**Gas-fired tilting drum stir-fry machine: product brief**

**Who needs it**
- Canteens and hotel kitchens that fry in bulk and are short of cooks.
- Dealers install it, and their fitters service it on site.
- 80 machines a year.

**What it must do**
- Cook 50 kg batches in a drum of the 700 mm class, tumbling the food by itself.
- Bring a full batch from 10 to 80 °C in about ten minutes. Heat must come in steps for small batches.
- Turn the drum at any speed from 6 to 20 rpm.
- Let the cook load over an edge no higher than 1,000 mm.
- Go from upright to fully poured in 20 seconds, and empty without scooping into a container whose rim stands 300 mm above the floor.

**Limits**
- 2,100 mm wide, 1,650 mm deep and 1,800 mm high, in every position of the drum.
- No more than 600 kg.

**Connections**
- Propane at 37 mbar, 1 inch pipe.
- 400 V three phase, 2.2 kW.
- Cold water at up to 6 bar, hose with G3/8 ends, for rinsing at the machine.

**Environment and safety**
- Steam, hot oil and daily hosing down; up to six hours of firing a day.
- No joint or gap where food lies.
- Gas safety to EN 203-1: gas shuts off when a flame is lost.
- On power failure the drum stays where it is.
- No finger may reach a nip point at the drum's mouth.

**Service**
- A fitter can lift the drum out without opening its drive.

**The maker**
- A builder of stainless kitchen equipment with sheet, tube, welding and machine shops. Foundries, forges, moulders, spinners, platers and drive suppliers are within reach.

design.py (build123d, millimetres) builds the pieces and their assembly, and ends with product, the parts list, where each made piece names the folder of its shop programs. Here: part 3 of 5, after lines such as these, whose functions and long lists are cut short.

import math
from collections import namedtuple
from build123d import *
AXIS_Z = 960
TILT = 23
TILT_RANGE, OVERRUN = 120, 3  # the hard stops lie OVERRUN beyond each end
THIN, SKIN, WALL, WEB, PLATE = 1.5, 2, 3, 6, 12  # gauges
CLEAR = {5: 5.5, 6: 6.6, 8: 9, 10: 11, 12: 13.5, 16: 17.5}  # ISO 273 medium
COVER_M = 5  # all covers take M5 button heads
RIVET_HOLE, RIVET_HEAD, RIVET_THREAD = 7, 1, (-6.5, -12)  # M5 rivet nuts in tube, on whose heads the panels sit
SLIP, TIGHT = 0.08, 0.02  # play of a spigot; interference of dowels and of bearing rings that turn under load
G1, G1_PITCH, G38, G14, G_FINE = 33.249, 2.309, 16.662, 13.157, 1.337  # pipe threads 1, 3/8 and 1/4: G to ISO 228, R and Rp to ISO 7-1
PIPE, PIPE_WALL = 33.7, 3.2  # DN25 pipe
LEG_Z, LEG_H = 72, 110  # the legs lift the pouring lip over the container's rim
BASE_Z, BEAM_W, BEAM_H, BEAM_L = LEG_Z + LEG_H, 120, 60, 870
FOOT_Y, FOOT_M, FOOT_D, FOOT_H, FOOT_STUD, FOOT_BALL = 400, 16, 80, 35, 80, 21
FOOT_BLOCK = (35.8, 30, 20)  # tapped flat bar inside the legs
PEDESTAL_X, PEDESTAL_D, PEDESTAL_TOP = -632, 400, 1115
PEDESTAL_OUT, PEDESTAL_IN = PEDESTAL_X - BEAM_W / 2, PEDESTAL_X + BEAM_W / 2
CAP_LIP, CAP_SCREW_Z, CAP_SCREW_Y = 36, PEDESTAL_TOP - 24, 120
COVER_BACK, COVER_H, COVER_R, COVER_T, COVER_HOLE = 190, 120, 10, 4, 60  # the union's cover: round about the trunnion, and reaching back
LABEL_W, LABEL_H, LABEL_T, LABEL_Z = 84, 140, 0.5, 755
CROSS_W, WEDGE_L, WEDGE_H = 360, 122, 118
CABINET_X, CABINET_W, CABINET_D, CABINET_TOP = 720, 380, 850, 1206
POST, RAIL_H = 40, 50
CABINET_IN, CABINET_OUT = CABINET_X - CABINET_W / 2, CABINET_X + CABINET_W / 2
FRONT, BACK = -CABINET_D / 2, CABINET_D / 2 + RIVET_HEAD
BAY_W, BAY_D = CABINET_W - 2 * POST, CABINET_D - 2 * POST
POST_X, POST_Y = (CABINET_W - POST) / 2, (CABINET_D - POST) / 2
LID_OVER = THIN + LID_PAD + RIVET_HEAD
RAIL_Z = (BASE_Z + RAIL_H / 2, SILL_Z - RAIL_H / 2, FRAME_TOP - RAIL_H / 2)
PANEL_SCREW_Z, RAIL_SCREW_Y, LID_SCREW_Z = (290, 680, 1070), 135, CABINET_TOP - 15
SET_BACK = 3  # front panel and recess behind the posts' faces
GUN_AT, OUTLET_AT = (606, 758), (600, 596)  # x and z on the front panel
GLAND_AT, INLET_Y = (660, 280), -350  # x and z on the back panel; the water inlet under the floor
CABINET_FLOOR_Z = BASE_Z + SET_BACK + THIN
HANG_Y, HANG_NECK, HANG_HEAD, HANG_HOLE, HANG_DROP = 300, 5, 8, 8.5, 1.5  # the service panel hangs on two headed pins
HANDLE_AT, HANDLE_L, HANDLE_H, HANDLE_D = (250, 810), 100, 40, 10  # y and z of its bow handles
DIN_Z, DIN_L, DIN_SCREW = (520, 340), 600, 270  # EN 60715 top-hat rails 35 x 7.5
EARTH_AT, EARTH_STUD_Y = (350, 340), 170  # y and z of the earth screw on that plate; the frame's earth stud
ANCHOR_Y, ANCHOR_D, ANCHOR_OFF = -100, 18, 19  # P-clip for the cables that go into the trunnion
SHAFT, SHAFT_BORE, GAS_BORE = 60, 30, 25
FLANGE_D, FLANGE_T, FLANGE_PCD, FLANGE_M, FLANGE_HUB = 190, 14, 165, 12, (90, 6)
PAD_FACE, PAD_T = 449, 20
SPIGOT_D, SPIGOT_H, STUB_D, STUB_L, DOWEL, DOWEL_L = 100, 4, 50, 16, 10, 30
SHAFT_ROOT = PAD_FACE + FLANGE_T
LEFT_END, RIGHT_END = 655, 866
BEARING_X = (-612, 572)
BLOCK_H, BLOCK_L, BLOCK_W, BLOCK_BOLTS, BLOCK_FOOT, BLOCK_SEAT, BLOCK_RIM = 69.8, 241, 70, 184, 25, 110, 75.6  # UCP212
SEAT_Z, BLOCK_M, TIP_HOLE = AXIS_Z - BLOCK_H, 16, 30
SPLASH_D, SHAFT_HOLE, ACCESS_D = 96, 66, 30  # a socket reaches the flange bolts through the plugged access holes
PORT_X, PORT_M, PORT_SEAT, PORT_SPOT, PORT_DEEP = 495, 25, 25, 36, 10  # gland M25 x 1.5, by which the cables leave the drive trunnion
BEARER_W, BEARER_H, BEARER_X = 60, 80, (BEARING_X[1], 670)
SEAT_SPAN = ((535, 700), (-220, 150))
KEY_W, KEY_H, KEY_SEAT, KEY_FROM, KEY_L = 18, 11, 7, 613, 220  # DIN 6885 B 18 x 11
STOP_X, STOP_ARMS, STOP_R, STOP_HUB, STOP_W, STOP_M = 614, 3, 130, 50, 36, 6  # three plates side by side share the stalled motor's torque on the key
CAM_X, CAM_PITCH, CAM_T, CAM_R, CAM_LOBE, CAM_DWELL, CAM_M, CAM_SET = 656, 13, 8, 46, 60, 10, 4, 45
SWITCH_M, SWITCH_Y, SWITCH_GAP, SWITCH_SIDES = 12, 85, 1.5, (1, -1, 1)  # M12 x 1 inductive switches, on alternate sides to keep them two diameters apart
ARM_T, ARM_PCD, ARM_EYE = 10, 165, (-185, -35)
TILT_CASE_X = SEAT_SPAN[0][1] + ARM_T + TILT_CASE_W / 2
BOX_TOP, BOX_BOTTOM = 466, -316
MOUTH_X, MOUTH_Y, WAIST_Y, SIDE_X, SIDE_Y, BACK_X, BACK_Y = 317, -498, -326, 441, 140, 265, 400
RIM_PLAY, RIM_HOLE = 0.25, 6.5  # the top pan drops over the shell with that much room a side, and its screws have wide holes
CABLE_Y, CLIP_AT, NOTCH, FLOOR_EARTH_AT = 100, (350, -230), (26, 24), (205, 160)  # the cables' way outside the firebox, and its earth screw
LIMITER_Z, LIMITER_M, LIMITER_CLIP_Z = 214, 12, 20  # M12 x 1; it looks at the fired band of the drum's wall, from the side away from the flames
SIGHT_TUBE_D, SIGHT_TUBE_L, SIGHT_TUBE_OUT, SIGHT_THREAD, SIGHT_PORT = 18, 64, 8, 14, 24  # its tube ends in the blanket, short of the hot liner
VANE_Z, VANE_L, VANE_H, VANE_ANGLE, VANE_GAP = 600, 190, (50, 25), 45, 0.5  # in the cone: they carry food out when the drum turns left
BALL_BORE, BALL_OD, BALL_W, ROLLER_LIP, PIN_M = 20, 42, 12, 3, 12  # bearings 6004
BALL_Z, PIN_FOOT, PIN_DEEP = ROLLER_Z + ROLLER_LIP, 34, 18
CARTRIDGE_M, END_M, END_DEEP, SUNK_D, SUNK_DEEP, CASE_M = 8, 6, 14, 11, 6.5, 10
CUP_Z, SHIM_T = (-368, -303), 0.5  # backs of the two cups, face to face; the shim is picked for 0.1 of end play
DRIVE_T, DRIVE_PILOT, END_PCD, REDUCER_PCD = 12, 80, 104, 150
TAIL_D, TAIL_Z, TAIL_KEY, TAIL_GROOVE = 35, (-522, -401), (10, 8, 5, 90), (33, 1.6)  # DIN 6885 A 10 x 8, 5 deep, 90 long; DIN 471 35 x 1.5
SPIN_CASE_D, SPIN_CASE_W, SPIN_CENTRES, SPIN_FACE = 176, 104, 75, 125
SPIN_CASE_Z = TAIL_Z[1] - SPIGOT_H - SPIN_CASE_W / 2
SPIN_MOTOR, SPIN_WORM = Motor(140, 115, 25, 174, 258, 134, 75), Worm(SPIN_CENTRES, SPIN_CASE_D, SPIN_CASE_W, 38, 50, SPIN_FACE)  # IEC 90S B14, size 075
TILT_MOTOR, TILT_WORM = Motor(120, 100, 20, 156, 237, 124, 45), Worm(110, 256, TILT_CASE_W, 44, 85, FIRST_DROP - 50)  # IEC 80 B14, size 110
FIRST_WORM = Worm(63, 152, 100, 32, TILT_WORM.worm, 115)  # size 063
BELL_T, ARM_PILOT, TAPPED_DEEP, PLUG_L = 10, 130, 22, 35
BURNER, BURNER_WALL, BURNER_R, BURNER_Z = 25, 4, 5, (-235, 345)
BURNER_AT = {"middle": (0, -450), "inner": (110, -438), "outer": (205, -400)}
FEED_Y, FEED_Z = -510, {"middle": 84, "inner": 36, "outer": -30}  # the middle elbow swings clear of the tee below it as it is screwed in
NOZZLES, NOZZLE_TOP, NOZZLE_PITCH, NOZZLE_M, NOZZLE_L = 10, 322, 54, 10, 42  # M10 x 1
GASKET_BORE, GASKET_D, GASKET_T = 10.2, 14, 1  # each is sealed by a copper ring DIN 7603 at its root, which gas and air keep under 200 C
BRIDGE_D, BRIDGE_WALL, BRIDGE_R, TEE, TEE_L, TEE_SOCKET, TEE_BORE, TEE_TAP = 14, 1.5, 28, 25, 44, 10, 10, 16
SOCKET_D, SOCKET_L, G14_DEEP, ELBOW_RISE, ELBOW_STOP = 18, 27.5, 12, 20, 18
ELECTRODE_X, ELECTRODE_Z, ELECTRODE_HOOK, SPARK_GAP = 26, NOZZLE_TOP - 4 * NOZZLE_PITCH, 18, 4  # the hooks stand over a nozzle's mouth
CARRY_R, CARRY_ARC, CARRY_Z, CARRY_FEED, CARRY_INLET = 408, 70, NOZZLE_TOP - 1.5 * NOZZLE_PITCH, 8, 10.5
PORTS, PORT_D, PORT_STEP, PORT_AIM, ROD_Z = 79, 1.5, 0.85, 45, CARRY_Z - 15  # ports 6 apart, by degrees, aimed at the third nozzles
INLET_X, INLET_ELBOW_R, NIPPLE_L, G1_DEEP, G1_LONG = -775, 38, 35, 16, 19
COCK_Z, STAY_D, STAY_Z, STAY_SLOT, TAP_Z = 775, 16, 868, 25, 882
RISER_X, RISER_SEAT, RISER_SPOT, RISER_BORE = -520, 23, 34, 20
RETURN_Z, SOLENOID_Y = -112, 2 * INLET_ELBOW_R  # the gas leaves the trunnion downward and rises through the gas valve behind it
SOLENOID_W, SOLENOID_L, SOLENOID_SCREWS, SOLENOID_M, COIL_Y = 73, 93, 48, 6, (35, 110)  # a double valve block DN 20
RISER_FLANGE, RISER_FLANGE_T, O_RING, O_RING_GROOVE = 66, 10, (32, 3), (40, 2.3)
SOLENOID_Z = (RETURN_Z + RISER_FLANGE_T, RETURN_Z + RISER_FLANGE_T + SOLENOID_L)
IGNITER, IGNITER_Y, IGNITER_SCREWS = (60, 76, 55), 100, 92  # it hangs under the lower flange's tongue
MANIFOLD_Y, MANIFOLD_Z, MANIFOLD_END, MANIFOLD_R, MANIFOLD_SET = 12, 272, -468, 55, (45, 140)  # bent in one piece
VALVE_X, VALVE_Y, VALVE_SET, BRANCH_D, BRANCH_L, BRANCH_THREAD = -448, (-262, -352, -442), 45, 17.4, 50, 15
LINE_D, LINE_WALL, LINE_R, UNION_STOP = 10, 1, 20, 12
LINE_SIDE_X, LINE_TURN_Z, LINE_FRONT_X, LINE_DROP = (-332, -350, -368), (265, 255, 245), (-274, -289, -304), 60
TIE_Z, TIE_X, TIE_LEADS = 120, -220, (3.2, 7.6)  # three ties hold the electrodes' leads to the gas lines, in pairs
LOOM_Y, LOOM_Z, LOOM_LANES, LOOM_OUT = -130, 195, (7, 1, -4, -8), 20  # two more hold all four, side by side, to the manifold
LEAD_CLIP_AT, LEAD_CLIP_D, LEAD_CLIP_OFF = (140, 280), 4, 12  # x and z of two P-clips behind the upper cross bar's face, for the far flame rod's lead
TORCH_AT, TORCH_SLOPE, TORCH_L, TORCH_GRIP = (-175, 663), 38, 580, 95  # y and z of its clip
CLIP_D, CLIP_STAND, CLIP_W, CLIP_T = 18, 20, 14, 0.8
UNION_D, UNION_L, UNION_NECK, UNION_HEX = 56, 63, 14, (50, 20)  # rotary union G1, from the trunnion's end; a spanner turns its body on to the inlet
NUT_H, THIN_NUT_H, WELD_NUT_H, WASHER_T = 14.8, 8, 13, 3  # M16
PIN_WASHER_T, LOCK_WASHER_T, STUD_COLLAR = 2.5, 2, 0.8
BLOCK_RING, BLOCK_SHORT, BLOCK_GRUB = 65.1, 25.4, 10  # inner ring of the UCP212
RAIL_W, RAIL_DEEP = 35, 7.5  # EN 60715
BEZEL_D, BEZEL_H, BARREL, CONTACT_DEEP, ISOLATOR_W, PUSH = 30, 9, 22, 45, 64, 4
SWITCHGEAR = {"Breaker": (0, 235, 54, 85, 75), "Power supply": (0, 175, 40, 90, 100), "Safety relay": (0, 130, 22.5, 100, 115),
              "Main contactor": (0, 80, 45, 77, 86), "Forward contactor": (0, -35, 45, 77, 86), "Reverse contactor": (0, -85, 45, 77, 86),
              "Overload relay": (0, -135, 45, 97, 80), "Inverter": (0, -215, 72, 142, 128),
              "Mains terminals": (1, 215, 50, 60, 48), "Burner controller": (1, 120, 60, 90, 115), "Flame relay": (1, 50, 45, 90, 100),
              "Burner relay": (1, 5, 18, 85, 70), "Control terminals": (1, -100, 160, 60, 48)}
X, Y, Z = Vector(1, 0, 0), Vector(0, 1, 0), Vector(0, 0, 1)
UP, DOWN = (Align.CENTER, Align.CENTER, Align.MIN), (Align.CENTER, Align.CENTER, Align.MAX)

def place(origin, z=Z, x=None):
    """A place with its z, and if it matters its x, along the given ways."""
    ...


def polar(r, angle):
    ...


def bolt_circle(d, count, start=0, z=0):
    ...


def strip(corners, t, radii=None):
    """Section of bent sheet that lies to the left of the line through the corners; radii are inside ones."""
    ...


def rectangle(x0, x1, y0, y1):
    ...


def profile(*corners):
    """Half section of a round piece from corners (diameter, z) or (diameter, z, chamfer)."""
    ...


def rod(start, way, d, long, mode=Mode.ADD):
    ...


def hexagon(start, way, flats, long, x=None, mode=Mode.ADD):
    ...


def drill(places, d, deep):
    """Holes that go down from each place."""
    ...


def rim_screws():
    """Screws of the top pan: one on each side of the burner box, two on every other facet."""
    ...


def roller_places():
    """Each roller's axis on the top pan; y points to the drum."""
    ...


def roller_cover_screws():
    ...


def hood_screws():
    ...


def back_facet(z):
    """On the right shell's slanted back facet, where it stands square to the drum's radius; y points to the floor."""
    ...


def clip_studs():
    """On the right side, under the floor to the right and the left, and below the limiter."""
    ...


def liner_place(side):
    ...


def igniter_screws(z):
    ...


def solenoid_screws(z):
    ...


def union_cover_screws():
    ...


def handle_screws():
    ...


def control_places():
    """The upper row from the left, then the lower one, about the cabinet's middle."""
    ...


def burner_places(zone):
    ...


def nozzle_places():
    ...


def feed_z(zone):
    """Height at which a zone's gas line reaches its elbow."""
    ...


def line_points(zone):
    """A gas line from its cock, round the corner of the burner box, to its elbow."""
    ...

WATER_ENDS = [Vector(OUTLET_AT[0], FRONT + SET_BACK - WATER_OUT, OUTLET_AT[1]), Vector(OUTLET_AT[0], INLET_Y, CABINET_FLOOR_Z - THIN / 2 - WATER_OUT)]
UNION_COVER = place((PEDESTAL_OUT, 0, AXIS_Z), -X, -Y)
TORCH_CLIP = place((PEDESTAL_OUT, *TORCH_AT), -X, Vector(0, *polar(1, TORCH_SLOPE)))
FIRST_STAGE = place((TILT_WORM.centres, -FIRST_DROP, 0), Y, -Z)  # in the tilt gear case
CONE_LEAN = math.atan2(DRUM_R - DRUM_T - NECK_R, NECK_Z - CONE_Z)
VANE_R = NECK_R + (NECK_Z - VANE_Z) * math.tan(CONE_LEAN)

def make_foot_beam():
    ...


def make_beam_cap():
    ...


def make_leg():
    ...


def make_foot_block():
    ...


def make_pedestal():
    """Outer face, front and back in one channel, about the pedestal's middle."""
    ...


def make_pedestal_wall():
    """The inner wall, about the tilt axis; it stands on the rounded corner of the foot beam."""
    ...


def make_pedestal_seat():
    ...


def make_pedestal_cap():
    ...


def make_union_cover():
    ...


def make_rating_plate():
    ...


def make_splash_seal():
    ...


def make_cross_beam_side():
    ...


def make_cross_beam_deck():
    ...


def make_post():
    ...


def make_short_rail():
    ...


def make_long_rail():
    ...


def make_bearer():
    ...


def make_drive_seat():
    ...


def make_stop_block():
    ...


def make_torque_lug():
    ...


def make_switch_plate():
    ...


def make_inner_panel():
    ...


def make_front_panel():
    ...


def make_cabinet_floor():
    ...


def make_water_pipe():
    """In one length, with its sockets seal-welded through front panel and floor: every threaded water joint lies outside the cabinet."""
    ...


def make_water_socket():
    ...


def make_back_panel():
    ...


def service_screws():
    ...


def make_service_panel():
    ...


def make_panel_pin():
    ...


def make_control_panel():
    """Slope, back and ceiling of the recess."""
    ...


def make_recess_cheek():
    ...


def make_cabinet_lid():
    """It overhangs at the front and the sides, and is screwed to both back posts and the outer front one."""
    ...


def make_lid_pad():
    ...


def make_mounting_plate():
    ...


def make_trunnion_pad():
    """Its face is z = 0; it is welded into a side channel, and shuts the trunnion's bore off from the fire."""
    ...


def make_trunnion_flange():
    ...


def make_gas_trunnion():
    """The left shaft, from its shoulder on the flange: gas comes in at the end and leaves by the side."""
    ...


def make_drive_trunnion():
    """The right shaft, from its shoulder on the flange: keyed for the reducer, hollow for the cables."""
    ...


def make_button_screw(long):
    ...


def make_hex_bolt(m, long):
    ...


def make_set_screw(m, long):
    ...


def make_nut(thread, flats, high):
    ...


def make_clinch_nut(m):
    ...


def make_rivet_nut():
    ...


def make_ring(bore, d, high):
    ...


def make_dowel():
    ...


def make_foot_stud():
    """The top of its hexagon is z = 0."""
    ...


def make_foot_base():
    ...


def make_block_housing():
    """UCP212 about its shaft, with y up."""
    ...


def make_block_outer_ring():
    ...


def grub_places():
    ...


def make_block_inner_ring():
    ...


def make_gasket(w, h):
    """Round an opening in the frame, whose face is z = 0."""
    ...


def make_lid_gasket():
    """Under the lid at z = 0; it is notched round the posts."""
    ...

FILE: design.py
def make_access_plug(sheet):
    lip, end = ACCESS_D + 4, -sheet - 3
    with BuildPart() as plug:
        revolve(profile((0, -1), (ACCESS_D - 6, -1), (ACCESS_D - 6, end), (ACCESS_D, end), (lip, -sheet - 1), (lip, -sheet), (ACCESS_D, -sheet), (ACCESS_D, 0), (lip, 0),
                        (lip, 1.5, 0.8), (0, 1.5)), Axis.Z)
    return plug.part


def make_cable_bush():
    """It lines the mouth of the trunnion's bore, whose end is z = 0."""
    with BuildPart() as bush:
        revolve(profile((SHAFT_BORE - 5, -16, 0.5), (SHAFT_BORE + 0.05, -16, 0.8), (SHAFT_BORE + 0.05, 0), (SHAFT_BORE + 14, 0), (SHAFT_BORE + 14, 4, 1), (SHAFT_BORE - 5, 4)), Axis.Z)
        fillet(bush.edges().group_by(Axis.Z)[-1].sort_by(SortBy.RADIUS)[0], 6)
    return bush.part


def make_panel_handle():
    half = HANDLE_L / 2
    with BuildPart() as handle:
        with BuildLine() as bow:
            FilletPolyline((-half, 0, 0), (-half, 0, HANDLE_H - HANDLE_D / 2), (half, 0, HANDLE_H - HANDLE_D / 2), (half, 0, 0), radius=15)
        with BuildSketch(Plane((-half, 0, 0))):
            Circle(HANDLE_D / 2)
        sweep(path=bow.line)
        drill([place((side * half, 0, 0), -Z) for side in (-1, 1)], COVER_M, 12)
    return handle.part


# Bought: worm gear motors. A stage has its wheel about z and its worm along y.


def worm_case(stage, bell):
    barrel = (stage.centres, -0.42 * stage.case, 0)
    with BuildPart() as case:
        Cylinder(stage.case / 2, stage.wide)
        chamfer(case.edges().filter_by(GeomType.CIRCLE), 3)
        rod(barrel, Y, stage.worm + 34, stage.face - barrel[1])
        rod((stage.centres, stage.face, 0), -Y, bell, BELL_T)
        Cylinder(stage.centres - stage.worm / 2 + 4, 0.45 * stage.wide, mode=Mode.SUBTRACT)
        Hole(stage.hub / 2 + 0.05)
        rod(Vector(barrel) + Y * 8, Y, stage.worm + 0.1, 2 * stage.case + stage.face, Mode.SUBTRACT)
    return case.part


def worm_wheel(stage):
    with BuildPart() as wheel:
        Cylinder(stage.centres - stage.worm / 2 - 0.5, 0.45 * stage.wide - 0.2)
        with Locations((0, 0, -stage.wide / 2 - SPIGOT_H)):
            Cylinder(stage.hub / 2, stage.wide + 2 * SPIGOT_H, align=UP)
    return wheel.part


def worm_length(stage):
    return stage.face + 0.42 * stage.case - 8.1


def hollow_wheel(stage, bore, key_w, key_top):
    with BuildPart() as wheel:
        add(worm_wheel(stage))
        Hole(bore / 2)
        chamfer(wheel.edges().filter_by(GeomType.CIRCLE).group_by(SortBy.RADIUS)[0], 1)
        Box(bore / 2 + key_top + 0.3, key_w, 2 * stage.wide, align=(Align.MIN, Align.CENTER, Align.CENTER), mode=Mode.SUBTRACT)
    return wheel.part


def output_face(stage, side):
    return place((0, 0, side * stage.wide / 2), Z * side, X)


def make_spin_case():
    face = output_face(SPIN_WORM, 1)
    with BuildPart() as case:
        add(worm_case(SPIN_WORM, SPIN_MOTOR.flange))
        with Locations(face):
            add(make_ring(SPIN_WORM.hub + 0.1, DRIVE_PILOT - SLIP, SPIGOT_H))
        drill([face * p for p in bolt_circle(REDUCER_PCD, 4, 45)], CASE_M, TAPPED_DEEP)
    return case.part


def make_spin_wheel():
    return hollow_wheel(SPIN_WORM, TAIL_D, TAIL_KEY[0], TAIL_KEY[1] - TAIL_KEY[2])


def make_tilt_case():
    """Two stages: the wheel of the first sits on the worm of the second."""
    face = output_face(TILT_WORM, -1)
    with BuildPart() as case:
        with Locations(Rot(180, 0, 0)):
            add(worm_case(TILT_WORM, FIRST_WORM.case - 12))
        with Locations(FIRST_STAGE):
            add(worm_case(FIRST_WORM, TILT_MOTOR.flange))
        with Locations(face):
            add(make_ring(TILT_WORM.hub + 0.1, ARM_PILOT, SPIGOT_H))
        drill([face * p for p in bolt_circle(ARM_PCD, 4, 45)], CASE_M, TAPPED_DEEP)
    return case.part


def make_tilt_wheel():
    return hollow_wheel(TILT_WORM, SHAFT, KEY_W, KEY_H - KEY_SEAT)


def make_lay_shaft():
    """The first wheel is held between two friction cones, and slips at the drive's peak torque."""
    with BuildPart() as shaft:
        add(worm_wheel(FIRST_WORM))
        rod((0, 0, FIRST_WORM.wide / 2), Z, TILT_WORM.worm, worm_length(TILT_WORM))
        rod((0, 0, -FIRST_WORM.wide / 2 - 1), -Z, 56, 4)  # disc springs and hexagon nut of the torque limiter
        hexagon((0, 0, -FIRST_WORM.wide / 2 - 5), -Z, 46, 10)
    return shaft.part


def make_stator(motor):
    """Finned housing, terminal box with its plug, and fan cowl; the flange's face is z = 0, the box is toward y."""
    d, front, back, end = motor.fins, -0.27 * motor.fins, 0.4 * motor.fins - motor.long, -motor.long - motor.brake
    with BuildPart() as housing:
        with BuildSketch(Plane.XY.offset(front)):
            Circle(0.44 * d)
            with PolarLocations(0.45 * d, 24):
                Rectangle(0.1 * d, 3)
        extrude(amount=back - front)
        Cylinder(motor.flange / 2, -front, align=DOWN)
        with Locations((0, motor.box, front - 55)):
            Box(98, motor.box - 0.4 * d, 98, align=(Align.CENTER, Align.MAX, Align.CENTER))
        rod((0, motor.box - 20, front - 6), Z, 26, PLUG_L)
        revolve(profile((0, end), (d - 1, end, 8), (d - 1, back + 15), (d - 5, back + 15), (d - 5, end + 2, 7), (0, end + 2)), Axis.Z)
        rod((0, 0, front), -Z, 0.5 * d + 0.6, front - back - 12, Mode.SUBTRACT)
        rod((0, 0, 0), -Z, motor.shaft + 0.1, -back, Mode.SUBTRACT)
        with BuildSketch(Plane.XY.offset(end)):
            with PolarLocations(0.26 * d, 12):
                SlotOverall(0.3 * d, 7)
        extrude(amount=2, mode=Mode.SUBTRACT)
    return housing.part


def make_rotor(motor, stage):
    """Worm, shaft, cage rotor and fan."""
    d, front, back, fan = motor.fins, -0.27 * motor.fins, 0.4 * motor.fins - motor.long, 12 - motor.long - motor.brake
    with BuildPart() as rotor:
        rod((0, 0, 0.1), Z, stage.worm, worm_length(stage) - 0.1)
        rod((0, 0, fan), Z, motor.shaft, 1 - fan)
        rod((0, 0, front - 0.1), -Z, 0.5 * d, front - back - 12.2)
        with Locations((0, 0, fan)):
            with PolarLocations(0, 3):
                Box(0.8 * d, 3, 30, align=UP)
    return rotor.part


def make_brake(motor):
    return make_ring(motor.shaft + 0.1, 105, motor.brake)


# Bought: gas and water fittings


def make_valve_body(valve):
    """The pipe runs along x, the stem up z."""
    ends = [place((side * valve.long / 2, 0, 0), X * side, Y) for side in (-1, 1)]
    with BuildPart() as body:
        Cylinder(valve.ball / 2 + 3, valve.long - 2 * valve.deep, rotation=(0, 90, 0))
        for side in (-1, 1):
            hexagon((side * valve.long / 2, 0, 0), -X * side, valve.flats, valve.deep + 1, Y)
        Cylinder(valve.stem / 2 + 3.5, 0.66 * valve.high, align=UP)
        drill(ends, valve.bore, valve.long / 2)
        drill(ends, valve.thread, valve.deep)
        Sphere(valve.ball / 2 + 0.1, mode=Mode.SUBTRACT)
        Cylinder(valve.stem / 2 + 0.1, valve.high, align=UP, mode=Mode.SUBTRACT)
    return body.part


def make_valve_handle(valve):
    """Ball, stem and cranked lever; it is open with the lever along x."""
    low, wide = 0.66 * valve.high + 0.3, 1.6 * valve.stem + 3
    with BuildPart() as handle:
        Sphere(valve.ball / 2)
        Cylinder(valve.stem / 2, low + 8, align=UP)
        drill([place((valve.ball, 0, 0), X)], valve.bore, 2 * valve.ball)
        lever = [(-wide / 2, low), (0.7 * wide, low), (0.7 * wide + 12, valve.high - 3), (valve.reach, valve.high - 3)]
        extrude(Plane.XZ * strip(lever, WALL), amount=wide / 2, both=True)
        hexagon((0, 0, low + WALL), Z, 1.6 * valve.stem, 4)
    return handle.part


def make_union_rotor():
    """The trunnion's end is z = 0."""
    with BuildPart() as rotor:
        revolve(profile((0, -G1_DEEP), (G1, -G1_DEEP, 1.5), (G1, UNION_NECK + 8), (44, UNION_NECK + 8), (44, UNION_NECK + 18), (0, UNION_NECK + 18)), Axis.Z)
        hexagon((0, 0, 0), Z, 41, UNION_NECK - 2)
        Hole(GAS_BORE / 2)
    return rotor.part


def make_union_body():
    with BuildPart() as body:
        revolve(profile((G1 + 0.1, UNION_NECK), (UNION_D, UNION_NECK, 1), (UNION_D, UNION_L - UNION_HEX[1], 1), (GAS_BORE, UNION_L - UNION_HEX[1]), (GAS_BORE, UNION_NECK + 18.05),
                        (44.1, UNION_NECK + 18.05), (44.1, UNION_NECK + 7.95), (G1 + 0.1, UNION_NECK + 7.95)), Axis.Z)
        hexagon((0, 0, UNION_L), -Z, *UNION_HEX)
        drill([Pos(0, 0, UNION_L)], GAS_BORE, UNION_HEX[1])
        drill([Pos(0, 0, UNION_L)], G1, G1_DEEP)
    return body.part


def make_weld_elbow(angle):
    with BuildPart() as elbow:
        with BuildSketch(Plane.XZ):
            with Locations((INLET_ELBOW_R, 0)):
                Circle(PIPE / 2)
                Circle(PIPE / 2 - PIPE_WALL, mode=Mode.SUBTRACT)
        revolve(axis=Axis.Z, revolution_arc=angle)
    return elbow.part


def make_hex_nipple():
    with BuildPart() as nipple:
        revolve(profile((0, 1 - G1_DEEP), (G1, 1 - G1_DEEP, 1.5), (G1, 30, 1.5), (0, 30)), Axis.Z)
        hexagon((0, 0, 0), Z, 36, 12)
        Hole(GAS_BORE / 2)
    return nipple.part


def solenoid_faces():
    return [place((0, 0, 0), -Z, X), Pos(0, 0, SOLENOID_L)]


def make_solenoid_valve():
    middle, (near, far) = SOLENOID_L / 2, COIL_Y
    with BuildPart() as valve:
        with BuildSketch():
            RectangleRounded(SOLENOID_W, 2 * near, 6)
        extrude(amount=SOLENOID_L)
        with BuildSketch(Plane((0, near, middle), x_dir=Z, z_dir=Y)):
            RectangleRounded(SOLENOID_L - 8, SOLENOID_W - 10, 14)
        extrude(amount=far - near)
        rod((0, far, middle + 20), Y, 38, 47)
        with Locations((0, far - 20, SOLENOID_L - 4)):
            Box(28, 28, 28, align=UP)
        drill([Pos(0, 0, SOLENOID_L)], RISER_BORE, SOLENOID_L)
        for face in solenoid_faces():
            drill([face * p for p in solenoid_screws(0)], SOLENOID_M, 14)
            with Locations(face * Pos(0, 0, -O_RING_GROOVE[1])):
                add(make_ring(O_RING[0], *O_RING_GROOVE), mode=Mode.SUBTRACT)  # squeezes the O-ring by a quarter
    return valve.part


def make_o_ring():
    with BuildPart() as ring:
        Torus(sum(O_RING) / 2, O_RING[1] / 2)
    return ring.part


def make_line_union():
    """Compression fitting: R3/8 below z = 0, the line above."""
    with BuildPart() as union:
        revolve(profile((0, -9), (G38, -9, 1), (G38, 0), (14, 0), (14, UNION_STOP), (0, UNION_STOP)), Axis.Z)
        hexagon((0, 0, 0), Z, 19, 7)
        hexagon((0, 0, UNION_STOP - 1), Z, 19, 15)
        Hole(LINE_D / 2 - LINE_WALL)
        rod((0, 0, UNION_STOP), Z, LINE_D, 14, Mode.SUBTRACT)
    return union.part


def elbow_body(outlet):
    """G1/4 below z = 0, and a branch along x."""
    centre = (0, 0, ELBOW_RISE)
    with BuildPart() as elbow:
        revolve(profile((0, -10), (G14, -10, 1), (G14, ELBOW_RISE), (0, ELBOW_RISE)), Axis.Z)
        hexagon((0, 0, 0), Z, 17, 6)
        with Locations(centre):
            Box(16, 16, 16)
        rod(centre, X, 12, outlet)
        rod((0, 0, ELBOW_RISE + 4), -Z, 8, ELBOW_RISE + 14, Mode.SUBTRACT)
        rod(centre, X, 8, outlet, Mode.SUBTRACT)
    return elbow.part


def make_line_elbow():
    with BuildPart() as elbow:
        add(elbow_body(ELBOW_STOP))
        hexagon((ELBOW_STOP - 4, 0, ELBOW_RISE), X, 17, 18)
        rod((0, 0, ELBOW_RISE), X, 8, ELBOW_STOP, Mode.SUBTRACT)
        rod((ELBOW_STOP, 0, ELBOW_RISE), X, LINE_D, 14, Mode.SUBTRACT)
    return elbow.part


def make_torch_elbow():
    return elbow_body(35)


def make_nozzle():
    """A jet, air holes and a flared flame head."""
    with BuildPart() as nozzle:
        revolve(profile((0, -6), (NOZZLE_M, -6, 0.6), (NOZZLE_M, 0), (16, 0), (16, 16), (22, 22), (32, NOZZLE_L - 12), (32, NOZZLE_L, 1.5), (24, NOZZLE_L), (10, 20), (10, 9), (0, 9)), Axis.Z)
        hexagon((0, 0, 0), Z, 17, 8)
        rod((0, 0, -6), Z, 6, 13, Mode.SUBTRACT)
        Hole(0.3)
        drill([place((10, 0, 12.5), X)], 6, 20)
    return nozzle.part

def make_electrode():
    """Its bush seats on z = 0; ceramic and wire reach down, the wire's hook points along x, the lead's cap stands above."""
    wire = 2.5
    hook = -WALL - BURNER - GASKET_T - NOZZLE_L - SPARK_GAP - wire / 2
    with BuildPart() as electrode:
        with Locations((0, 0, hook)):
            Sphere(0.6 * wire)
        rod((0, 0, hook), X, wire, ELECTRODE_HOOK)
        revolve(profile((0, hook + 1), (wire, hook + 1), (wire, -52), (7, -52, 0.5), (7, -10), (NOZZLE_M, -10, 0.5), (NOZZLE_M, 0), (7, 0), (7, 18), (11, 18), (11, 40, 2), (0, 40)), Axis.Z)
        hexagon((0, 0, 0), Z, 14, 4)
    return electrode.part


def make_tool_clip():
    """A spring clip on z = 0 that holds a round handle along x."""
    with BuildPart() as clip:
        with BuildSketch(Plane.YZ):
            for grown, mode in ((CLIP_T, Mode.ADD), (0, Mode.SUBTRACT)):
                with Locations((0, CLIP_T - grown)):
                    Rectangle(12 + 2 * grown, CLIP_STAND, align=(Align.CENTER, Align.MIN), mode=mode)
                with Locations((0, CLIP_STAND)):
                    Circle(CLIP_D / 2 + grown, mode=mode)
            with Locations((0, CLIP_STAND + 5)):
                Rectangle(2 * CLIP_D, CLIP_D, align=(Align.CENTER, Align.MIN), mode=Mode.SUBTRACT)
        extrude(amount=CLIP_W / 2, both=True)
        drill([Pos(0, 0, CLIP_T)], CLEAR[COVER_M], CLIP_T)
    return clip.part


def make_torch():
    """Hose tail, grip, valve body with its knob, lance and flame tube along z; the valve body rests on the clip at z = 0."""
    tip, rest = TORCH_L - TORCH_GRIP, CLIP_W / 2
    with BuildPart() as torch:
        revolve(profile((0, -TORCH_GRIP), (15, -TORCH_GRIP, 1), (15, 12 - TORCH_GRIP), (11, 12 - TORCH_GRIP), (11, 20 - TORCH_GRIP), (CLIP_D, 20 - TORCH_GRIP, 2), (CLIP_D, rest),
                        (26, rest), (26, 30, 4), (6, 36), (6, tip - 50), (11, tip - 45), (11, tip), (0, tip)), Axis.Z)
        rod((0, 0, 18), Y, 8, 20)
        rod((0, 20, 18), Y, 22, 9)
        rod((0, 0, tip), -Z, 8, 40, Mode.SUBTRACT)
    return torch.part


def make_spray_gun():
    """It hangs along z, by its collar on the clip at z = 0."""
    with BuildPart() as gun:
        revolve(profile((0, -125), (12, -125), (12, -110), (24, -105), (24, -70), (CLIP_D, -65), (CLIP_D, CLIP_W / 2), (24, CLIP_W / 2), (24, 25), (0, 25)), Axis.Z)
        rod((-12, 0, 25), X, 26, 42)
        rod((30, 0, 25), X, 32, 10)
        with Locations((22, 0, -28)):
            Box(4, 12, 84)  # trigger
    return gun.part


def make_bulkhead():
    """G3/8 into a socket at z = 0, with a hose tail along x."""
    with BuildPart() as fitting:
        revolve(profile((0, -10), (G38, -10, 1), (G38, 0), (15, 0), (15, 28, 3), (0, 28)), Axis.Z)
        hexagon((0, 0, 0), Z, 22, 7)
        rod((0, 0, 19), X, 12, 30)
        rod((0, 0, -10), Z, 8, 33, Mode.SUBTRACT)
        rod((0, 0, 19), X, 8, 30, Mode.SUBTRACT)
    return fitting.part


# Bought: electrics


def make_switch_head():
    """Bezel and M22 barrel of a panel device; the panel's face is z = 0."""
    with BuildPart() as head:
        revolve(profile((0, -14), (BARREL, -14, 0.8), (BARREL, 0), (BEZEL_D, 0), (BEZEL_D, BEZEL_H, 1.5), (18.2, BEZEL_H), (18.2, -3), (0, -3)), Axis.Z)
    return head.part


def make_isolator_bezel():
    """The main switch's square plate and collar."""
    with BuildPart() as plate:
        add(make_switch_head())
        with BuildSketch():
            RectangleRounded(ISOLATOR_W, ISOLATOR_W, 4)
            Circle(BARREL / 2, mode=Mode.SUBTRACT)
        extrude(amount=BEZEL_H - 3)
        add(make_ring(BARREL, ISOLATOR_W - 2, BEZEL_H))
    return plate.part


def make_lamp_lens():
    with BuildPart() as lens:
        revolve(profile((0, PUSH - 3), (18, PUSH - 3), (18, BEZEL_H + PUSH), (BEZEL_D - 2, BEZEL_H + PUSH), (BEZEL_D - 2, 21), (0, 21)), Axis.Z)
        fillet(lens.edges().group_by(Axis.Z)[-1], 6)
    return lens.part


def make_contact_block():
    with BuildPart() as block:
        rod((0, 0, -SKIN), -Z, 29, 16)
        with Locations((0, 0, -CONTACT_DEEP)):
            Box(30, 40, CONTACT_DEEP - 18, align=UP)
            with GridLocations(20, 30, 2, 2):
                Cylinder(3, 8, mode=Mode.SUBTRACT)  # terminal screws
        drill([Pos(0, 0, -SKIN)], BARREL, 14)
    return block.part


def make_stop_button():
    with BuildPart() as button:
        revolve(profile((0, 2), (18, 2), (18, BEZEL_H + 5), (50, BEZEL_H + 5, 1), (50, 32), (0, 32)), Axis.Z)
        fillet(button.edges().group_by(Axis.Z)[-1], 10)
    return button.part


def make_switch_handle(d, high):
    with BuildPart() as handle:
        revolve(profile((0, -3), (18, -3), (18, BEZEL_H + 0.2), (d, BEZEL_H + 0.2), (d, BEZEL_H + 5, 1), (0, BEZEL_H + 5)), Axis.Z)
        with BuildSketch(Plane.XY.offset(BEZEL_H + 5)):
            RectangleRounded(0.3 * d, 0.9 * d, 3)
        extrude(amount=high - BEZEL_H - 5, taper=3)
    return handle.part


def make_knob(high):
    with BuildPart() as knob:
        revolve(profile((0, -3), (18, -3), (18, BEZEL_H + 0.2), (BEZEL_D - 2, BEZEL_H + 0.2), (BEZEL_D - 4, high), (0, high)), Axis.Z)
        fillet(knob.edges().group_by(Axis.Z)[-1], 3)
    return knob.part


def make_tilt_switch():
    with BuildPart() as switch:
        revolve(profile((0, 0), (SWITCH_M, 0, 0.5), (SWITCH_M, 45), (10, 45), (10, 55, 1), (0, 55)), Axis.Z)
    return switch.part


def make_din_rail():
    w = RAIL_W / 2
    with BuildPart() as rail:
        hat = [(-w, RAIL_DEEP - 1), (4 - w, RAIL_DEEP - 1), (4 - w, 0), (w - 4, 0), (w - 4, RAIL_DEEP - 1), (w, RAIL_DEEP - 1)]
        extrude(Plane.YZ * strip(hat, 1, [0.8] * 4), amount=DIN_L / 2, both=True)
        drill([Pos(k * DIN_SCREW, 0, 1) for k in (-1, 0, 1)], 6.2, 1)
    return rail.part


def make_rail_unit(name):
    """A case that hooks over the rail, with a row of terminals on each shoulder."""
    wide, high, deep = SWITCHGEAR[name][2:]
    with BuildPart() as unit:
        with Locations((0, 0, 4)):
            Box(wide, high, deep - 18, align=UP)
            Box(wide, high - 32, deep - 4, align=UP)
            Box(wide, RAIL_W - 1.6, RAIL_DEEP - 4, align=UP, mode=Mode.SUBTRACT)
        with Locations((0, 0, RAIL_DEEP)):
            Box(wide, RAIL_W, 1.05, align=DOWN, mode=Mode.SUBTRACT)
        with Locations((0, 0, deep - 14)):
            with GridLocations(12, high - 16, int(wide // 12), 2):
                Cylinder(3, 10, mode=Mode.SUBTRACT)
    return unit.part


def make_igniter():
    with BuildPart() as box:
        Box(*IGNITER, align=UP)
        fillet(box.edges().filter_by(Axis.Z), 5)
        Box(30, IGNITER_SCREWS + 16, 3, align=UP)
        rod((0, 0, IGNITER[2]), Z, 26, PLUG_L)
        drill(igniter_screws(3), CLEAR[COVER_M], 3)
    return box.part


def make_limiter():
    with BuildPart() as limiter:
        revolve(profile((0, -10), (LIMITER_M, -10, 0.5), (LIMITER_M, 0), (14, 0), (14, 30, 2), (0, 30)), Axis.Z)
        hexagon((0, 0, 0), Z, 17, 6)
    return limiter.part


def make_gland():
    with BuildPart() as gland:
        revolve(profile((0, -8), (20, -8, 0.7), (20, 0), (24, 0), (24, 27, 4), (0, 27)), Axis.Z)
        hexagon((0, 0, 0), Z, 25, 6)
        Hole(6.5)
    return gland.part


def make_trunnion_gland():
    with BuildPart() as gland:
        revolve(profile((0, -8), (PORT_M, -8, 0.7), (PORT_M, 0), (28, 0), (28, 27, 4), (0, 27)), Axis.Z)
        for z, high in ((0, 6.5), (7.5, 10)):
            hexagon((0, 0, z), Z, 29, high, Y)
        Hole(9)
    return gland.part


def make_p_clip(d=ANCHOR_D, off=ANCHOR_OFF):
    """Its foot is screwed down at the origin; the loop lies along y."""
    with BuildPart() as clip:
        with BuildSketch(Plane.XZ):
            Polygon(*rectangle(-off, 7, 0, THIN), align=None)
            with Locations((-off, d / 2 + 2)):
                Circle(d / 2 + 2)
                Circle(d / 2, mode=Mode.SUBTRACT)
        extrude(amount=6, both=True)
        drill([Pos(0, 0, THIN)], CLEAR[COVER_M], THIN)
    return clip.part


def cable_tie(d, across, out):
    """A band round a pipe along z and the leads that lie on it toward y."""
    with BuildPart() as tie:
        with BuildSketch():
            for grown, mode in ((0.3, Mode.ADD), (0, Mode.SUBTRACT)):
                line, lead = d / 2 + grown, 3.3 + grown
                flank = math.degrees(math.atan2(out, across) - math.acos((line - lead) / math.hypot(across, out)))
                a, b = Vector(*polar(line, flank)), Vector(across, out) + Vector(*polar(lead, flank))
                Circle(line, mode=mode)
                Polygon((-a.X, a.Y), (a.X, a.Y), (b.X, b.Y), (-b.X, b.Y), align=None, mode=mode)
                with Locations((0, out)):
                    SlotCenterToCenter(2 * across, 2 * lead, mode=mode)
        extrude(amount=2.3, both=True)
    return tie.part


def make_lead_tie():
    return cable_tie(LINE_D, *TIE_LEADS)


def make_manifold_tie():
    return cable_tie(PIPE, LOOM_LANES[0], LOOM_OUT)


def make_earth_lug():
    with BuildPart() as lug:
        Cylinder(5, 1, align=UP)
        Box(16, 5, 1, align=(Align.MIN, Align.CENTER, Align.MIN))
        rod((10, 0, 2.6), X, 5, 10)
        Hole(2.65)
    return lug.part


# Where things go

FIREBOX = Pos(0, 0, AXIS_Z) * Rot(TILT, 0, 0)
CABINET = Pos(CABINET_X, 0, 0)
SIDES = (-1, 1)
KEY_WAY = Vector(0, *polar(1, 90 - TILT_RANGE / 2))  # the key stands upright at half tilt
TILT_CASE = place((TILT_CASE_X, 0, AXIS_Z), X, Y)
TILT_DRIVE = TILT_CASE * FIRST_STAGE * place((FIRST_WORM.centres, FIRST_WORM.face, 0), -Y, Z)
SPIN_CASE = FIREBOX * Pos(0, 0, SPIN_CASE_Z)
SPIN_DRIVE = SPIN_CASE * place((SPIN_CENTRES, SPIN_FACE, 0), -Y, -Z)
BLOCKS = [place((x, 0, AXIS_Z), X * side, Y * side) for x, side in zip(BEARING_X, SIDES)]
PADS = [FIREBOX * place((side * PAD_FACE, 0, 0), X * side, Y) for side in SIDES]
RISER = FIREBOX * Pos(RISER_X, 0, 0)
SOLENOID = RISER * Pos(0, SOLENOID_Y, SOLENOID_Z[0])
IGNITER_PLACE = RISER * place((0, SOLENOID_Y + IGNITER_Y, RETURN_Z), -Z, X)
ROLLERS = [FIREBOX * p for p in roller_places()]
LINERS = [FIREBOX * liner_place(side) for side in SIDES]
VANE_WAY = Vector(-math.sin(CONE_LEAN), -math.tan(math.radians(VANE_ANGLE)), math.cos(CONE_LEAN))
VANE = place((VANE_R, 0, VANE_Z), VANE_WAY.cross(Vector(-math.cos(CONE_LEAN), 0, -math.sin(CONE_LEAN))), VANE_WAY)
RAILS = {zone: [FIREBOX * p for p in burner_places(zone)] for zone in BURNER_AT}
ALL_RAILS = [p for places in RAILS.values() for p in places]
VALVES = [FIREBOX * Pos(VALVE_X, y, MANIFOLD_Z) for y in VALVE_Y]
ELBOWS = [FIREBOX * place((0, FEED_Y + ELBOW_RISE, FEED_Z["middle"]), -Y, -X)] + [FIREBOX * place((0, FEED_Y, FEED_Z[zone] - TEE / 2), -Z, -X) for zone in ("inner", "outer")]
CARRY = FIREBOX * Pos(0, 0, CARRY_Z) * Rot(0, 0, -90)
ELECTRODE_PLATES = [rail * place((0, -BURNER / 2, z), -Y, X) for zone, z in (("middle", ELECTRODE_Z), ("outer", ROD_Z)) for rail in RAILS[zone]]
ELECTRODES = [ELECTRODE_PLATES[k] * place((side * ELECTRODE_X, 0, WALL), Z, -X * side) for k, side in ((0, -1), (0, 1), (1, 1), (2, -1))]
FEET = [Pos(PEDESTAL_X, side * FOOT_Y, 0) for side in SIDES] + [Pos(CABINET_X - POST_X, side * POST_Y, 0) for side in SIDES]
LEGS = [foot * Pos(0, 0, LEG_Z) for foot in FEET]
UNION = place((-LEFT_END, 0, AXIS_Z), -X)
COCK = place((INLET_X, 0, COCK_Z), -X, -Z)
TAP = place((INLET_X, -2 * ELBOW_RISE, TAP_Z), -Y, -Z)
CONTROLS = [CABINET * p for p in control_places()]
GUN_CLIP = place((GUN_AT[0], FRONT + SET_BACK, GUN_AT[1]), -Y, Z)
BULKHEADS = [place(WATER_ENDS[0], -Y, X), place(WATER_ENDS[1], -Z, Y)]
ACCESS = [place((PEDESTAL_IN, FLANGE_PCD / 2, AXIS_Z), X), place((CABINET_IN - SKIN, 0, AXIS_Z + FLANGE_PCD / 2), -X)]
SERVICE_X = CABINET_OUT + RIVET_HEAD
GLAND = place((GLAND_AT[0], BACK + THIN, GLAND_AT[1]), Y)
MOUNT = place((CABINET_IN + POST + RIVET_HEAD, 0, 0), X, Y)
GEAR = {name: MOUNT * Pos(y, DIN_Z[rail], SKIN) for name, (rail, y, *_) in SWITCHGEAR.items()}
CAMS_X = [CAM_X + k * CAM_PITCH for k in range(3)]
CLIP_STUDS = [FIREBOX * p for p in clip_studs()]
FRAME_EARTH = place((CABINET_IN + POST, EARTH_STUD_Y, RAIL_Z[0]), X, Z)
FLOOR_EARTH = FIREBOX * place((*FLOOR_EARTH_AT, BOX_BOTTOM), -Z, Y)
ANCHOR = CABINET * Pos(POST_X, ANCHOR_Y, BASE_Z + RAIL_H + RIVET_HEAD)
LID_SCREW = place((CABINET_OUT + LID_OVER, -POST_Y, LID_SCREW_Z), X)
SLANT_TOP, SLANT_FOOT = (Vector(*p) for p in line_points("outer")[2:4])
TIES = [FIREBOX * place((LINE_FRONT_X[2], FEED_Y, TIE_Z), -Z, X), FIREBOX * place((TIE_X, FEED_Y, feed_z("inner")), X, Z),
        FIREBOX * place((SLANT_TOP + SLANT_FOOT) / 2, SLANT_FOOT - SLANT_TOP, (SLANT_FOOT - SLANT_TOP).cross(Y))]
MANIFOLD_TIES = [RISER * place((0, MANIFOLD_Y, LOOM_Z), Z, -Y), RISER * place((0, LOOM_Y, MANIFOLD_Z), -Y, -Z)]
LEAD_CLIPS = [FIREBOX * place((side * LEAD_CLIP_AT[0], MOUTH_Y + WALL + STUD_COLLAR, LEAD_CLIP_AT[1]), Y, Z) for side in SIDES]
LIMITER = FIREBOX * back_facet(LIMITER_Z) * Pos(0, 0, SIGHT_TUBE_OUT)


def behind(screws, stack):
    """The far face of a stack of sheets under each screw, looking away from it."""
    return [screw * place((0, 0, -stack), -Z) for screw in screws]


def keyed(x):
    """A place on the drive trunnion, with its x toward the key."""
    return FIREBOX * place((x, 0, 0), X, KEY_WAY)


def at(where, *point):
    return tuple((where * Pos(*point)).position)


def way(where, *direction):
    return tuple((where * Pos(*direction)).position - where.position)


def copies(name, first, last=None):
    """Names of copies 1 to first, or first to last."""
    return [f"{name}-{k}" for k in (range(first, last + 1) if last else range(1, first + 1))]


def ones(*names):
    return [f"{name}-1" for name in names]


def put(names, direction=(0, 0, 1), travel=60, frame=None, **more):
    """A step of the order; the direction is that of the frame given."""
    return {"put": [f"{names}-1" if names[0] != "@" and not names[-1].isdigit() else names] if isinstance(names, str) else names,
            "from": way(frame or Location(), *direction), "travel": travel, **more}


def lead_in(names, frame, *moves):
    """A step with several straight moves, from the place outward."""
    return {"put": names, "path": [way(frame, *move) for move in moves]}


def group(name, *steps):
    return {"group": name, "steps": list(steps)}


def joined(kind, first, *others):
    return [[first, other, kind] for other in others]


def made(name, material="stainless steel 304", finish="brushed stainless steel", folder=None, **more):
    return {name: {"folder": folder or name.lower().replace(" ", "_"), "material": material, "finish": finish, **more}}


def bought(name, sold_as, material=None, finish=None, grams=None, threads=None, **more):
    facts = {"bought": sold_as, "material": material, "finish": finish, "grams": grams, "threads": threads, **more}
    return {name: {key: value for key, value in facts.items() if value is not None}}


def thread(d, pitch, start, end, male=False, where=Location()):
    """Along z of the place given."""
    return {"male": male, "d": d, "pitch": pitch, "from": at(where, 0, 0, start), "to": at(where, 0, 0, end)}


def cable(d, finish, *stretches):
    """Each stretch is a body, the frame that its points are given in, and the points."""
    stations = [(body, Vector(at(frame, *point))) for body, frame, *points in stretches for point in points]
    ways = [(b[1] - a[1]).normalized() for a, b in zip(stations, stations[1:])]
    return {"d": d, "finish": finish, "through": [[body, tuple(point), tuple((ways[max(k - 1, 0)] + ways[min(k, len(ways) - 1)]).normalized())] for k, (body, point) in enumerate(stations)]}


def terminal(name, side, column=0):
    """The stretch from a switchgear terminal, on the upper or lower side, out into the air."""
    high, deep = SWITCHGEAR[name][3:]
    return [(12 * column, side * high / 2, deep - 24), (12 * column, side * (high / 2 + 16), deep - 24)]


def leaves(name, side, column=0):
    return ("frame", GEAR[name], *terminal(name, side, column))


def reaches(name, side, column=0):
    return ("frame", GEAR[name], *terminal(name, side, column)[::-1])


if __name__ == "__main__":
    WORLD = Pos(0, 0, LEG_H)  # free points of cables and hoses count from a level 72 below the base
    post, nozzle, sealing_ring = make_post(), make_nozzle(), make_ring(GASKET_BORE, GASKET_D, GASKET_T)
    cover_screws = {
        "cap": [place((PEDESTAL_IN + WALL, side * CAP_SCREW_Y, CAP_SCREW_Z), X) for side in SIDES],
        "union": [UNION_COVER * p for p in union_cover_screws()],
        "clips": [clip * Pos(0, 0, CLIP_T) for clip in (TORCH_CLIP, GUN_CLIP)],
        "rails": [MOUNT * Pos(k * DIN_SCREW, z, SKIN + 1) for k in (-1, 0, 1) for z in DIN_Z] + [MOUNT * Pos(*EARTH_AT, SKIN + 1)],
        "rim": [FIREBOX * p for p in rim_screws()],
        "rollers": [FIREBOX * p for p in roller_cover_screws()],
        "igniter": [IGNITER_PLACE * p for p in igniter_screws(3)],
        "hood": [FIREBOX * p for p in hood_screws()],
        "earth": [FLOOR_EARTH * Pos(0, 0, 1)],
        "handles": [place((SERVICE_X, y, z), -X) for y, z in handle_screws()],
    }
    panel_screws = {
        "mount": [MOUNT * Pos(side * POST_Y, z, SKIN) for side in SIDES for z in PANEL_SCREW_Z[:2]],
        "back": [CABINET * place((side * POST_X, BACK + THIN, z), Y) for side in SIDES for z in PANEL_SCREW_Z],
        "lid": [CABINET * place((side * POST_X, BACK + 2 * THIN, LID_SCREW_Z), Y) for side in SIDES],
        "service": [place((SERVICE_X + THIN, y, z), X) for y, z in service_screws()],
        "anchor": [ANCHOR * Pos(0, 0, THIN)],
    }
    clinch_nuts = {
        "Pedestal wall-1": behind(cover_screws["cap"], 2 * WALL),
        "Pedestal-1": behind(cover_screws["union"], COVER_T + WALL) + behind([TORCH_CLIP], WALL),
        "Front panel-1": behind([GUN_CLIP], SKIN),
        "Mounting plate-1": behind(cover_screws["rails"], 1 + SKIN),
        "Left shell-1": behind([p for p in cover_screws["rim"] if p.position.X < 0], 2 * SKIN + RIM_PLAY),
        "Right shell-1": behind([p for p in cover_screws["rim"] if p.position.X > 0], 2 * SKIN + RIM_PLAY),
        "Bottom pan-1": behind(cover_screws["hood"], THIN + SKIN) + behind([FLOOR_EARTH], SKIN),
    }
    rivet_nuts = [p * Pos(0, 0, -stack - RIVET_HEAD) for name, stack in {"mount": SKIN, "service": THIN, "back": THIN, "lid": 2 * THIN, "anchor": THIN}.items() for p in panel_screws[name]]
    rivet_nuts.append(LID_SCREW * Pos(0, 0, -LID_OVER))
    block_bolts = [Pos(x, side * BLOCK_BOLTS / 2, SEAT_Z + BLOCK_FOOT) for x in BEARING_X for side in SIDES]
    lug = place((SEAT_SPAN[0][1] - PLATE, ARM_EYE[0], AXIS_Z + ARM_EYE[1]), X, Y)
    tapers = [FIREBOX * place((0, 0, z), -Z * side, X) for z, side in zip(CUP_Z, SIDES)]
    balls = [roller * Pos(0, 0, BALL_Z - BOX_TOP + k * BALL_W) for roller in ROLLERS for k in (0, 1)]
    clips = [roller * Pos(0, 0, BALL_Z - BOX_TOP + 2 * BALL_W) for roller in ROLLERS]
    switches = [place((x + CAM_T / 2, side * (CAM_LOBE + SWITCH_GAP), AXIS_Z), Y * side, Z) for x, side in zip(CAMS_X, SWITCH_SIDES)]
    stop_arms = [keyed(STOP_X + k * PLATE) for k in range(STOP_ARMS)]
    hub_bolt = FIREBOX * place((0, 0, TAIL_Z[0]), -Z)
    spin_face = SPIN_CASE * output_face(SPIN_WORM, 1)
    valve_faces = [SOLENOID * face for face in solenoid_faces()]
    nozzles = [rail * p for rail in ALL_RAILS for p in nozzle_places()]
    opening_z, opening_h = (RAIL_Z[0] + RAIL_Z[2]) / 2, RAIL_Z[2] - RAIL_Z[0] - RAIL_H
    tees = {zone: FIREBOX * Pos(0, FEED_Y, FEED_Z[zone]) for zone in ("inner", "outer")}

    assembly = Compound(children=[
        # Base and pedestal
        place((PEDESTAL_X, 0, BASE_Z + BEAM_H / 2), -Y, X) * make_foot_beam(),  # Foot beam-1
        *[place((PEDESTAL_X, side * (BEAM_L / 2 - WALL), BASE_Z + BEAM_H / 2), Y * side, X) * make_beam_cap() for side in SIDES],  # Beam cap
        *[leg * make_leg() for leg in LEGS],  # Leg
        *[leg * Pos(0, 0, FOOT_BLOCK[2] / 2) * make_foot_block() for leg in LEGS],  # Foot block
        *[foot * Pos(0, 0, FOOT_H) * make_foot_stud() for foot in FEET],  # Foot stud
        *[foot * Pos(0, 0, FOOT_H) * make_foot_base() for foot in FEET],  # Foot base
        *[foot * Pos(0, 0, LEG_Z - THIN_NUT_H) * make_nut(FOOT_M, 24, THIN_NUT_H) for foot in FEET],  # Foot nut
        Pos(PEDESTAL_X, 0, 0) * make_pedestal(),  # Pedestal-1
        place((PEDESTAL_IN - WALL, 0, AXIS_Z), X, Y) * make_pedestal_wall(),  # Pedestal wall-1
        Pos(PEDESTAL_X, 0, SEAT_Z) * make_pedestal_seat(),  # Pedestal seat-1
        Pos(PEDESTAL_X, 0, PEDESTAL_TOP) * make_pedestal_cap(),  # Pedestal cap-1
        UNION_COVER * make_union_cover(),  # Union cover-1
        place((PEDESTAL_X, -PEDESTAL_D / 2, LABEL_Z), -Y, X) * make_rating_plate(),  # Rating plate-1
        *[place((x, 0, AXIS_Z), -X * side) * make_splash_seal() for x, side in zip((PEDESTAL_IN, CABINET_IN - SKIN), SIDES)],  # Splash seal
        *[place((0, side * (CROSS_W - WALL) / 2, BASE_Z), -Y, X) * make_cross_beam_side() for side in SIDES],  # Cross beam side
        Pos(0, 0, BASE_Z) * make_cross_beam_deck(),  # Cross beam deck-1
        # Cabinet
        *[CABINET * Pos(x * POST_X, y * POST_Y, 0) * post for x in SIDES for y in SIDES],  # Post
        *[CABINET * place((0, side * POST_Y, z), X, Y) * make_short_rail() for side in SIDES for z in RAIL_Z],  # Short rail
        *[CABINET * place((side * POST_X, 0, z), -Y, X) * make_long_rail() for side in SIDES for z in RAIL_Z[::2]],  # Long rail
        *[place((x, 0, SEAT_Z - PLATE - BEARER_H / 2), -Y, X) * make_bearer() for x in BEARER_X],  # Bearer
        Pos(BEARING_X[1], 0, SEAT_Z) * make_drive_seat(),  # Drive seat-1
        *[place((STOP_X + STOP_ARMS * PLATE / 2, side * (STOP_R - PLATE / 2), SEAT_Z), -Y, X) * make_stop_block() for side in SIDES],  # Stop block
        lug * make_torque_lug(),  # Torque lug-1
        *[place((x + CAM_T / 2, side * SWITCH_Y, AXIS_Z), -Y * side, X * side) * make_switch_plate() for x, side in zip(CAMS_X, SIDES)],  # Switch plate
        place((CABINET_IN - SKIN, 0, AXIS_Z), X, Y) * make_inner_panel(),  # Inner panel-1
        CABINET * place((0, FRONT + SET_BACK, 0), -Y, X) * make_front_panel(),  # Front panel-1
        CABINET * Pos(0, 0, CABINET_FLOOR_Z) * make_cabinet_floor(),  # Cabinet floor-1
        make_water_pipe(),  # Water pipe-1
        *[p * make_water_socket() for p in BULKHEADS],  # Water socket
        CABINET * make_control_panel(),  # Control panel-1
        *[CABINET * place((side * (BAY_W - SKIN) / 2, 0, 0), X, Y) * make_recess_cheek() for side in SIDES],  # Recess cheek
        CABINET * place((0, BACK, 0), -Y, X) * make_back_panel(),  # Back panel-1
        place((SERVICE_X, 0, 0), X, Y) * make_service_panel(),  # Service panel-1
        *[place((CABINET_OUT, side * HANG_Y, RAIL_Z[2]), X) * make_panel_pin() for side in SIDES],  # Panel pin
        *[place((SERVICE_X + THIN, side * HANDLE_AT[0], HANDLE_AT[1]), X, Z) * make_panel_handle() for side in SIDES],  # Panel handle
        place((CABINET_OUT, 0, opening_z), X, Y) * make_gasket(BAY_D, opening_h),  # Service gasket-1
        CABINET * place((0, CABINET_D / 2, opening_z), Y, X) * make_gasket(BAY_W, opening_h),  # Back gasket-1
        CABINET * Pos(0, 0, CABINET_TOP - THIN) * make_lid_gasket(),  # Lid gasket-1
        ACCESS[0] * make_access_plug(WALL),  # Pedestal plug-1
        ACCESS[1] * make_access_plug(SKIN),  # Cabinet plug-1
        CABINET * Pos(0, 0, CABINET_TOP) * make_cabinet_lid(),  # Cabinet lid-1
        LID_SCREW * Pos(0, 0, -THIN) * make_lid_pad(),  # Lid pad-1
        LID_SCREW * make_button_screw(20),  # Lid screw-1
        MOUNT * make_mounting_plate(),  # Mounting plate-1
        *[p * make_button_screw(10) for places in cover_screws.values() for p in places],  # Cover screw
        *[p * make_button_screw(16) for places in panel_screws.values() for p in places],  # Panel screw
        *[p * make_clinch_nut(COVER_M) for places in clinch_nuts.values() for p in places],  # Clinch nut
        *[p * make_rivet_nut() for p in rivet_nuts],  # Rivet nut
        # Tilt bearings and trunnions
        *[block * make_block_housing() for block in BLOCKS],  # Pillow block
        *[block * make_block_outer_ring() for block in BLOCKS],  # Block outer ring
        *[block * make_block_inner_ring() for block in BLOCKS],  # Block inner ring
        *[block * p * make_set_screw(BLOCK_GRUB, BLOCK_GRUB) for block in BLOCKS for p in grub_places()],  # Block grub screw
        *[p * make_ring(17, 30, WASHER_T) for p in block_bolts],  # Block washer
        *[p * Pos(0, 0, WASHER_T) * make_hex_bolt(BLOCK_M, 55) for p in block_bolts],  # Block bolt
        *[p * make_nut(BLOCK_M, 24, WELD_NUT_H) for p in behind(block_bolts, BLOCK_FOOT + PLATE)],  # Weld nut
        *[pad * make_trunnion_pad() for pad in PADS],  # Trunnion pad
        *[pad * make_trunnion_flange() for pad in PADS],  # Trunnion flange

        FIREBOX * place((-SHAFT_ROOT, 0, 0), -X, -Z) * make_gas_trunnion(),  # Gas trunnion-1
        keyed(SHAFT_ROOT) * make_drive_trunnion(),  # Drive trunnion-1
        *[pad * p * make_hex_bolt(FLANGE_M, 30) for pad in PADS for p in bolt_circle(FLANGE_PCD, 6, 0, FLANGE_T)],  # Flange bolt
        *[pad * p * make_dowel() for pad in PADS for p in bolt_circle(FLANGE_PCD, 2, 90, -PAD_T)],  # Dowel
        keyed(PORT_X) * place((0, -PORT_SEAT, 0), -Y, X) * make_trunnion_gland(),  # Trunnion gland-1
        keyed(RIGHT_END) * make_cable_bush(),  # Cable bush-1
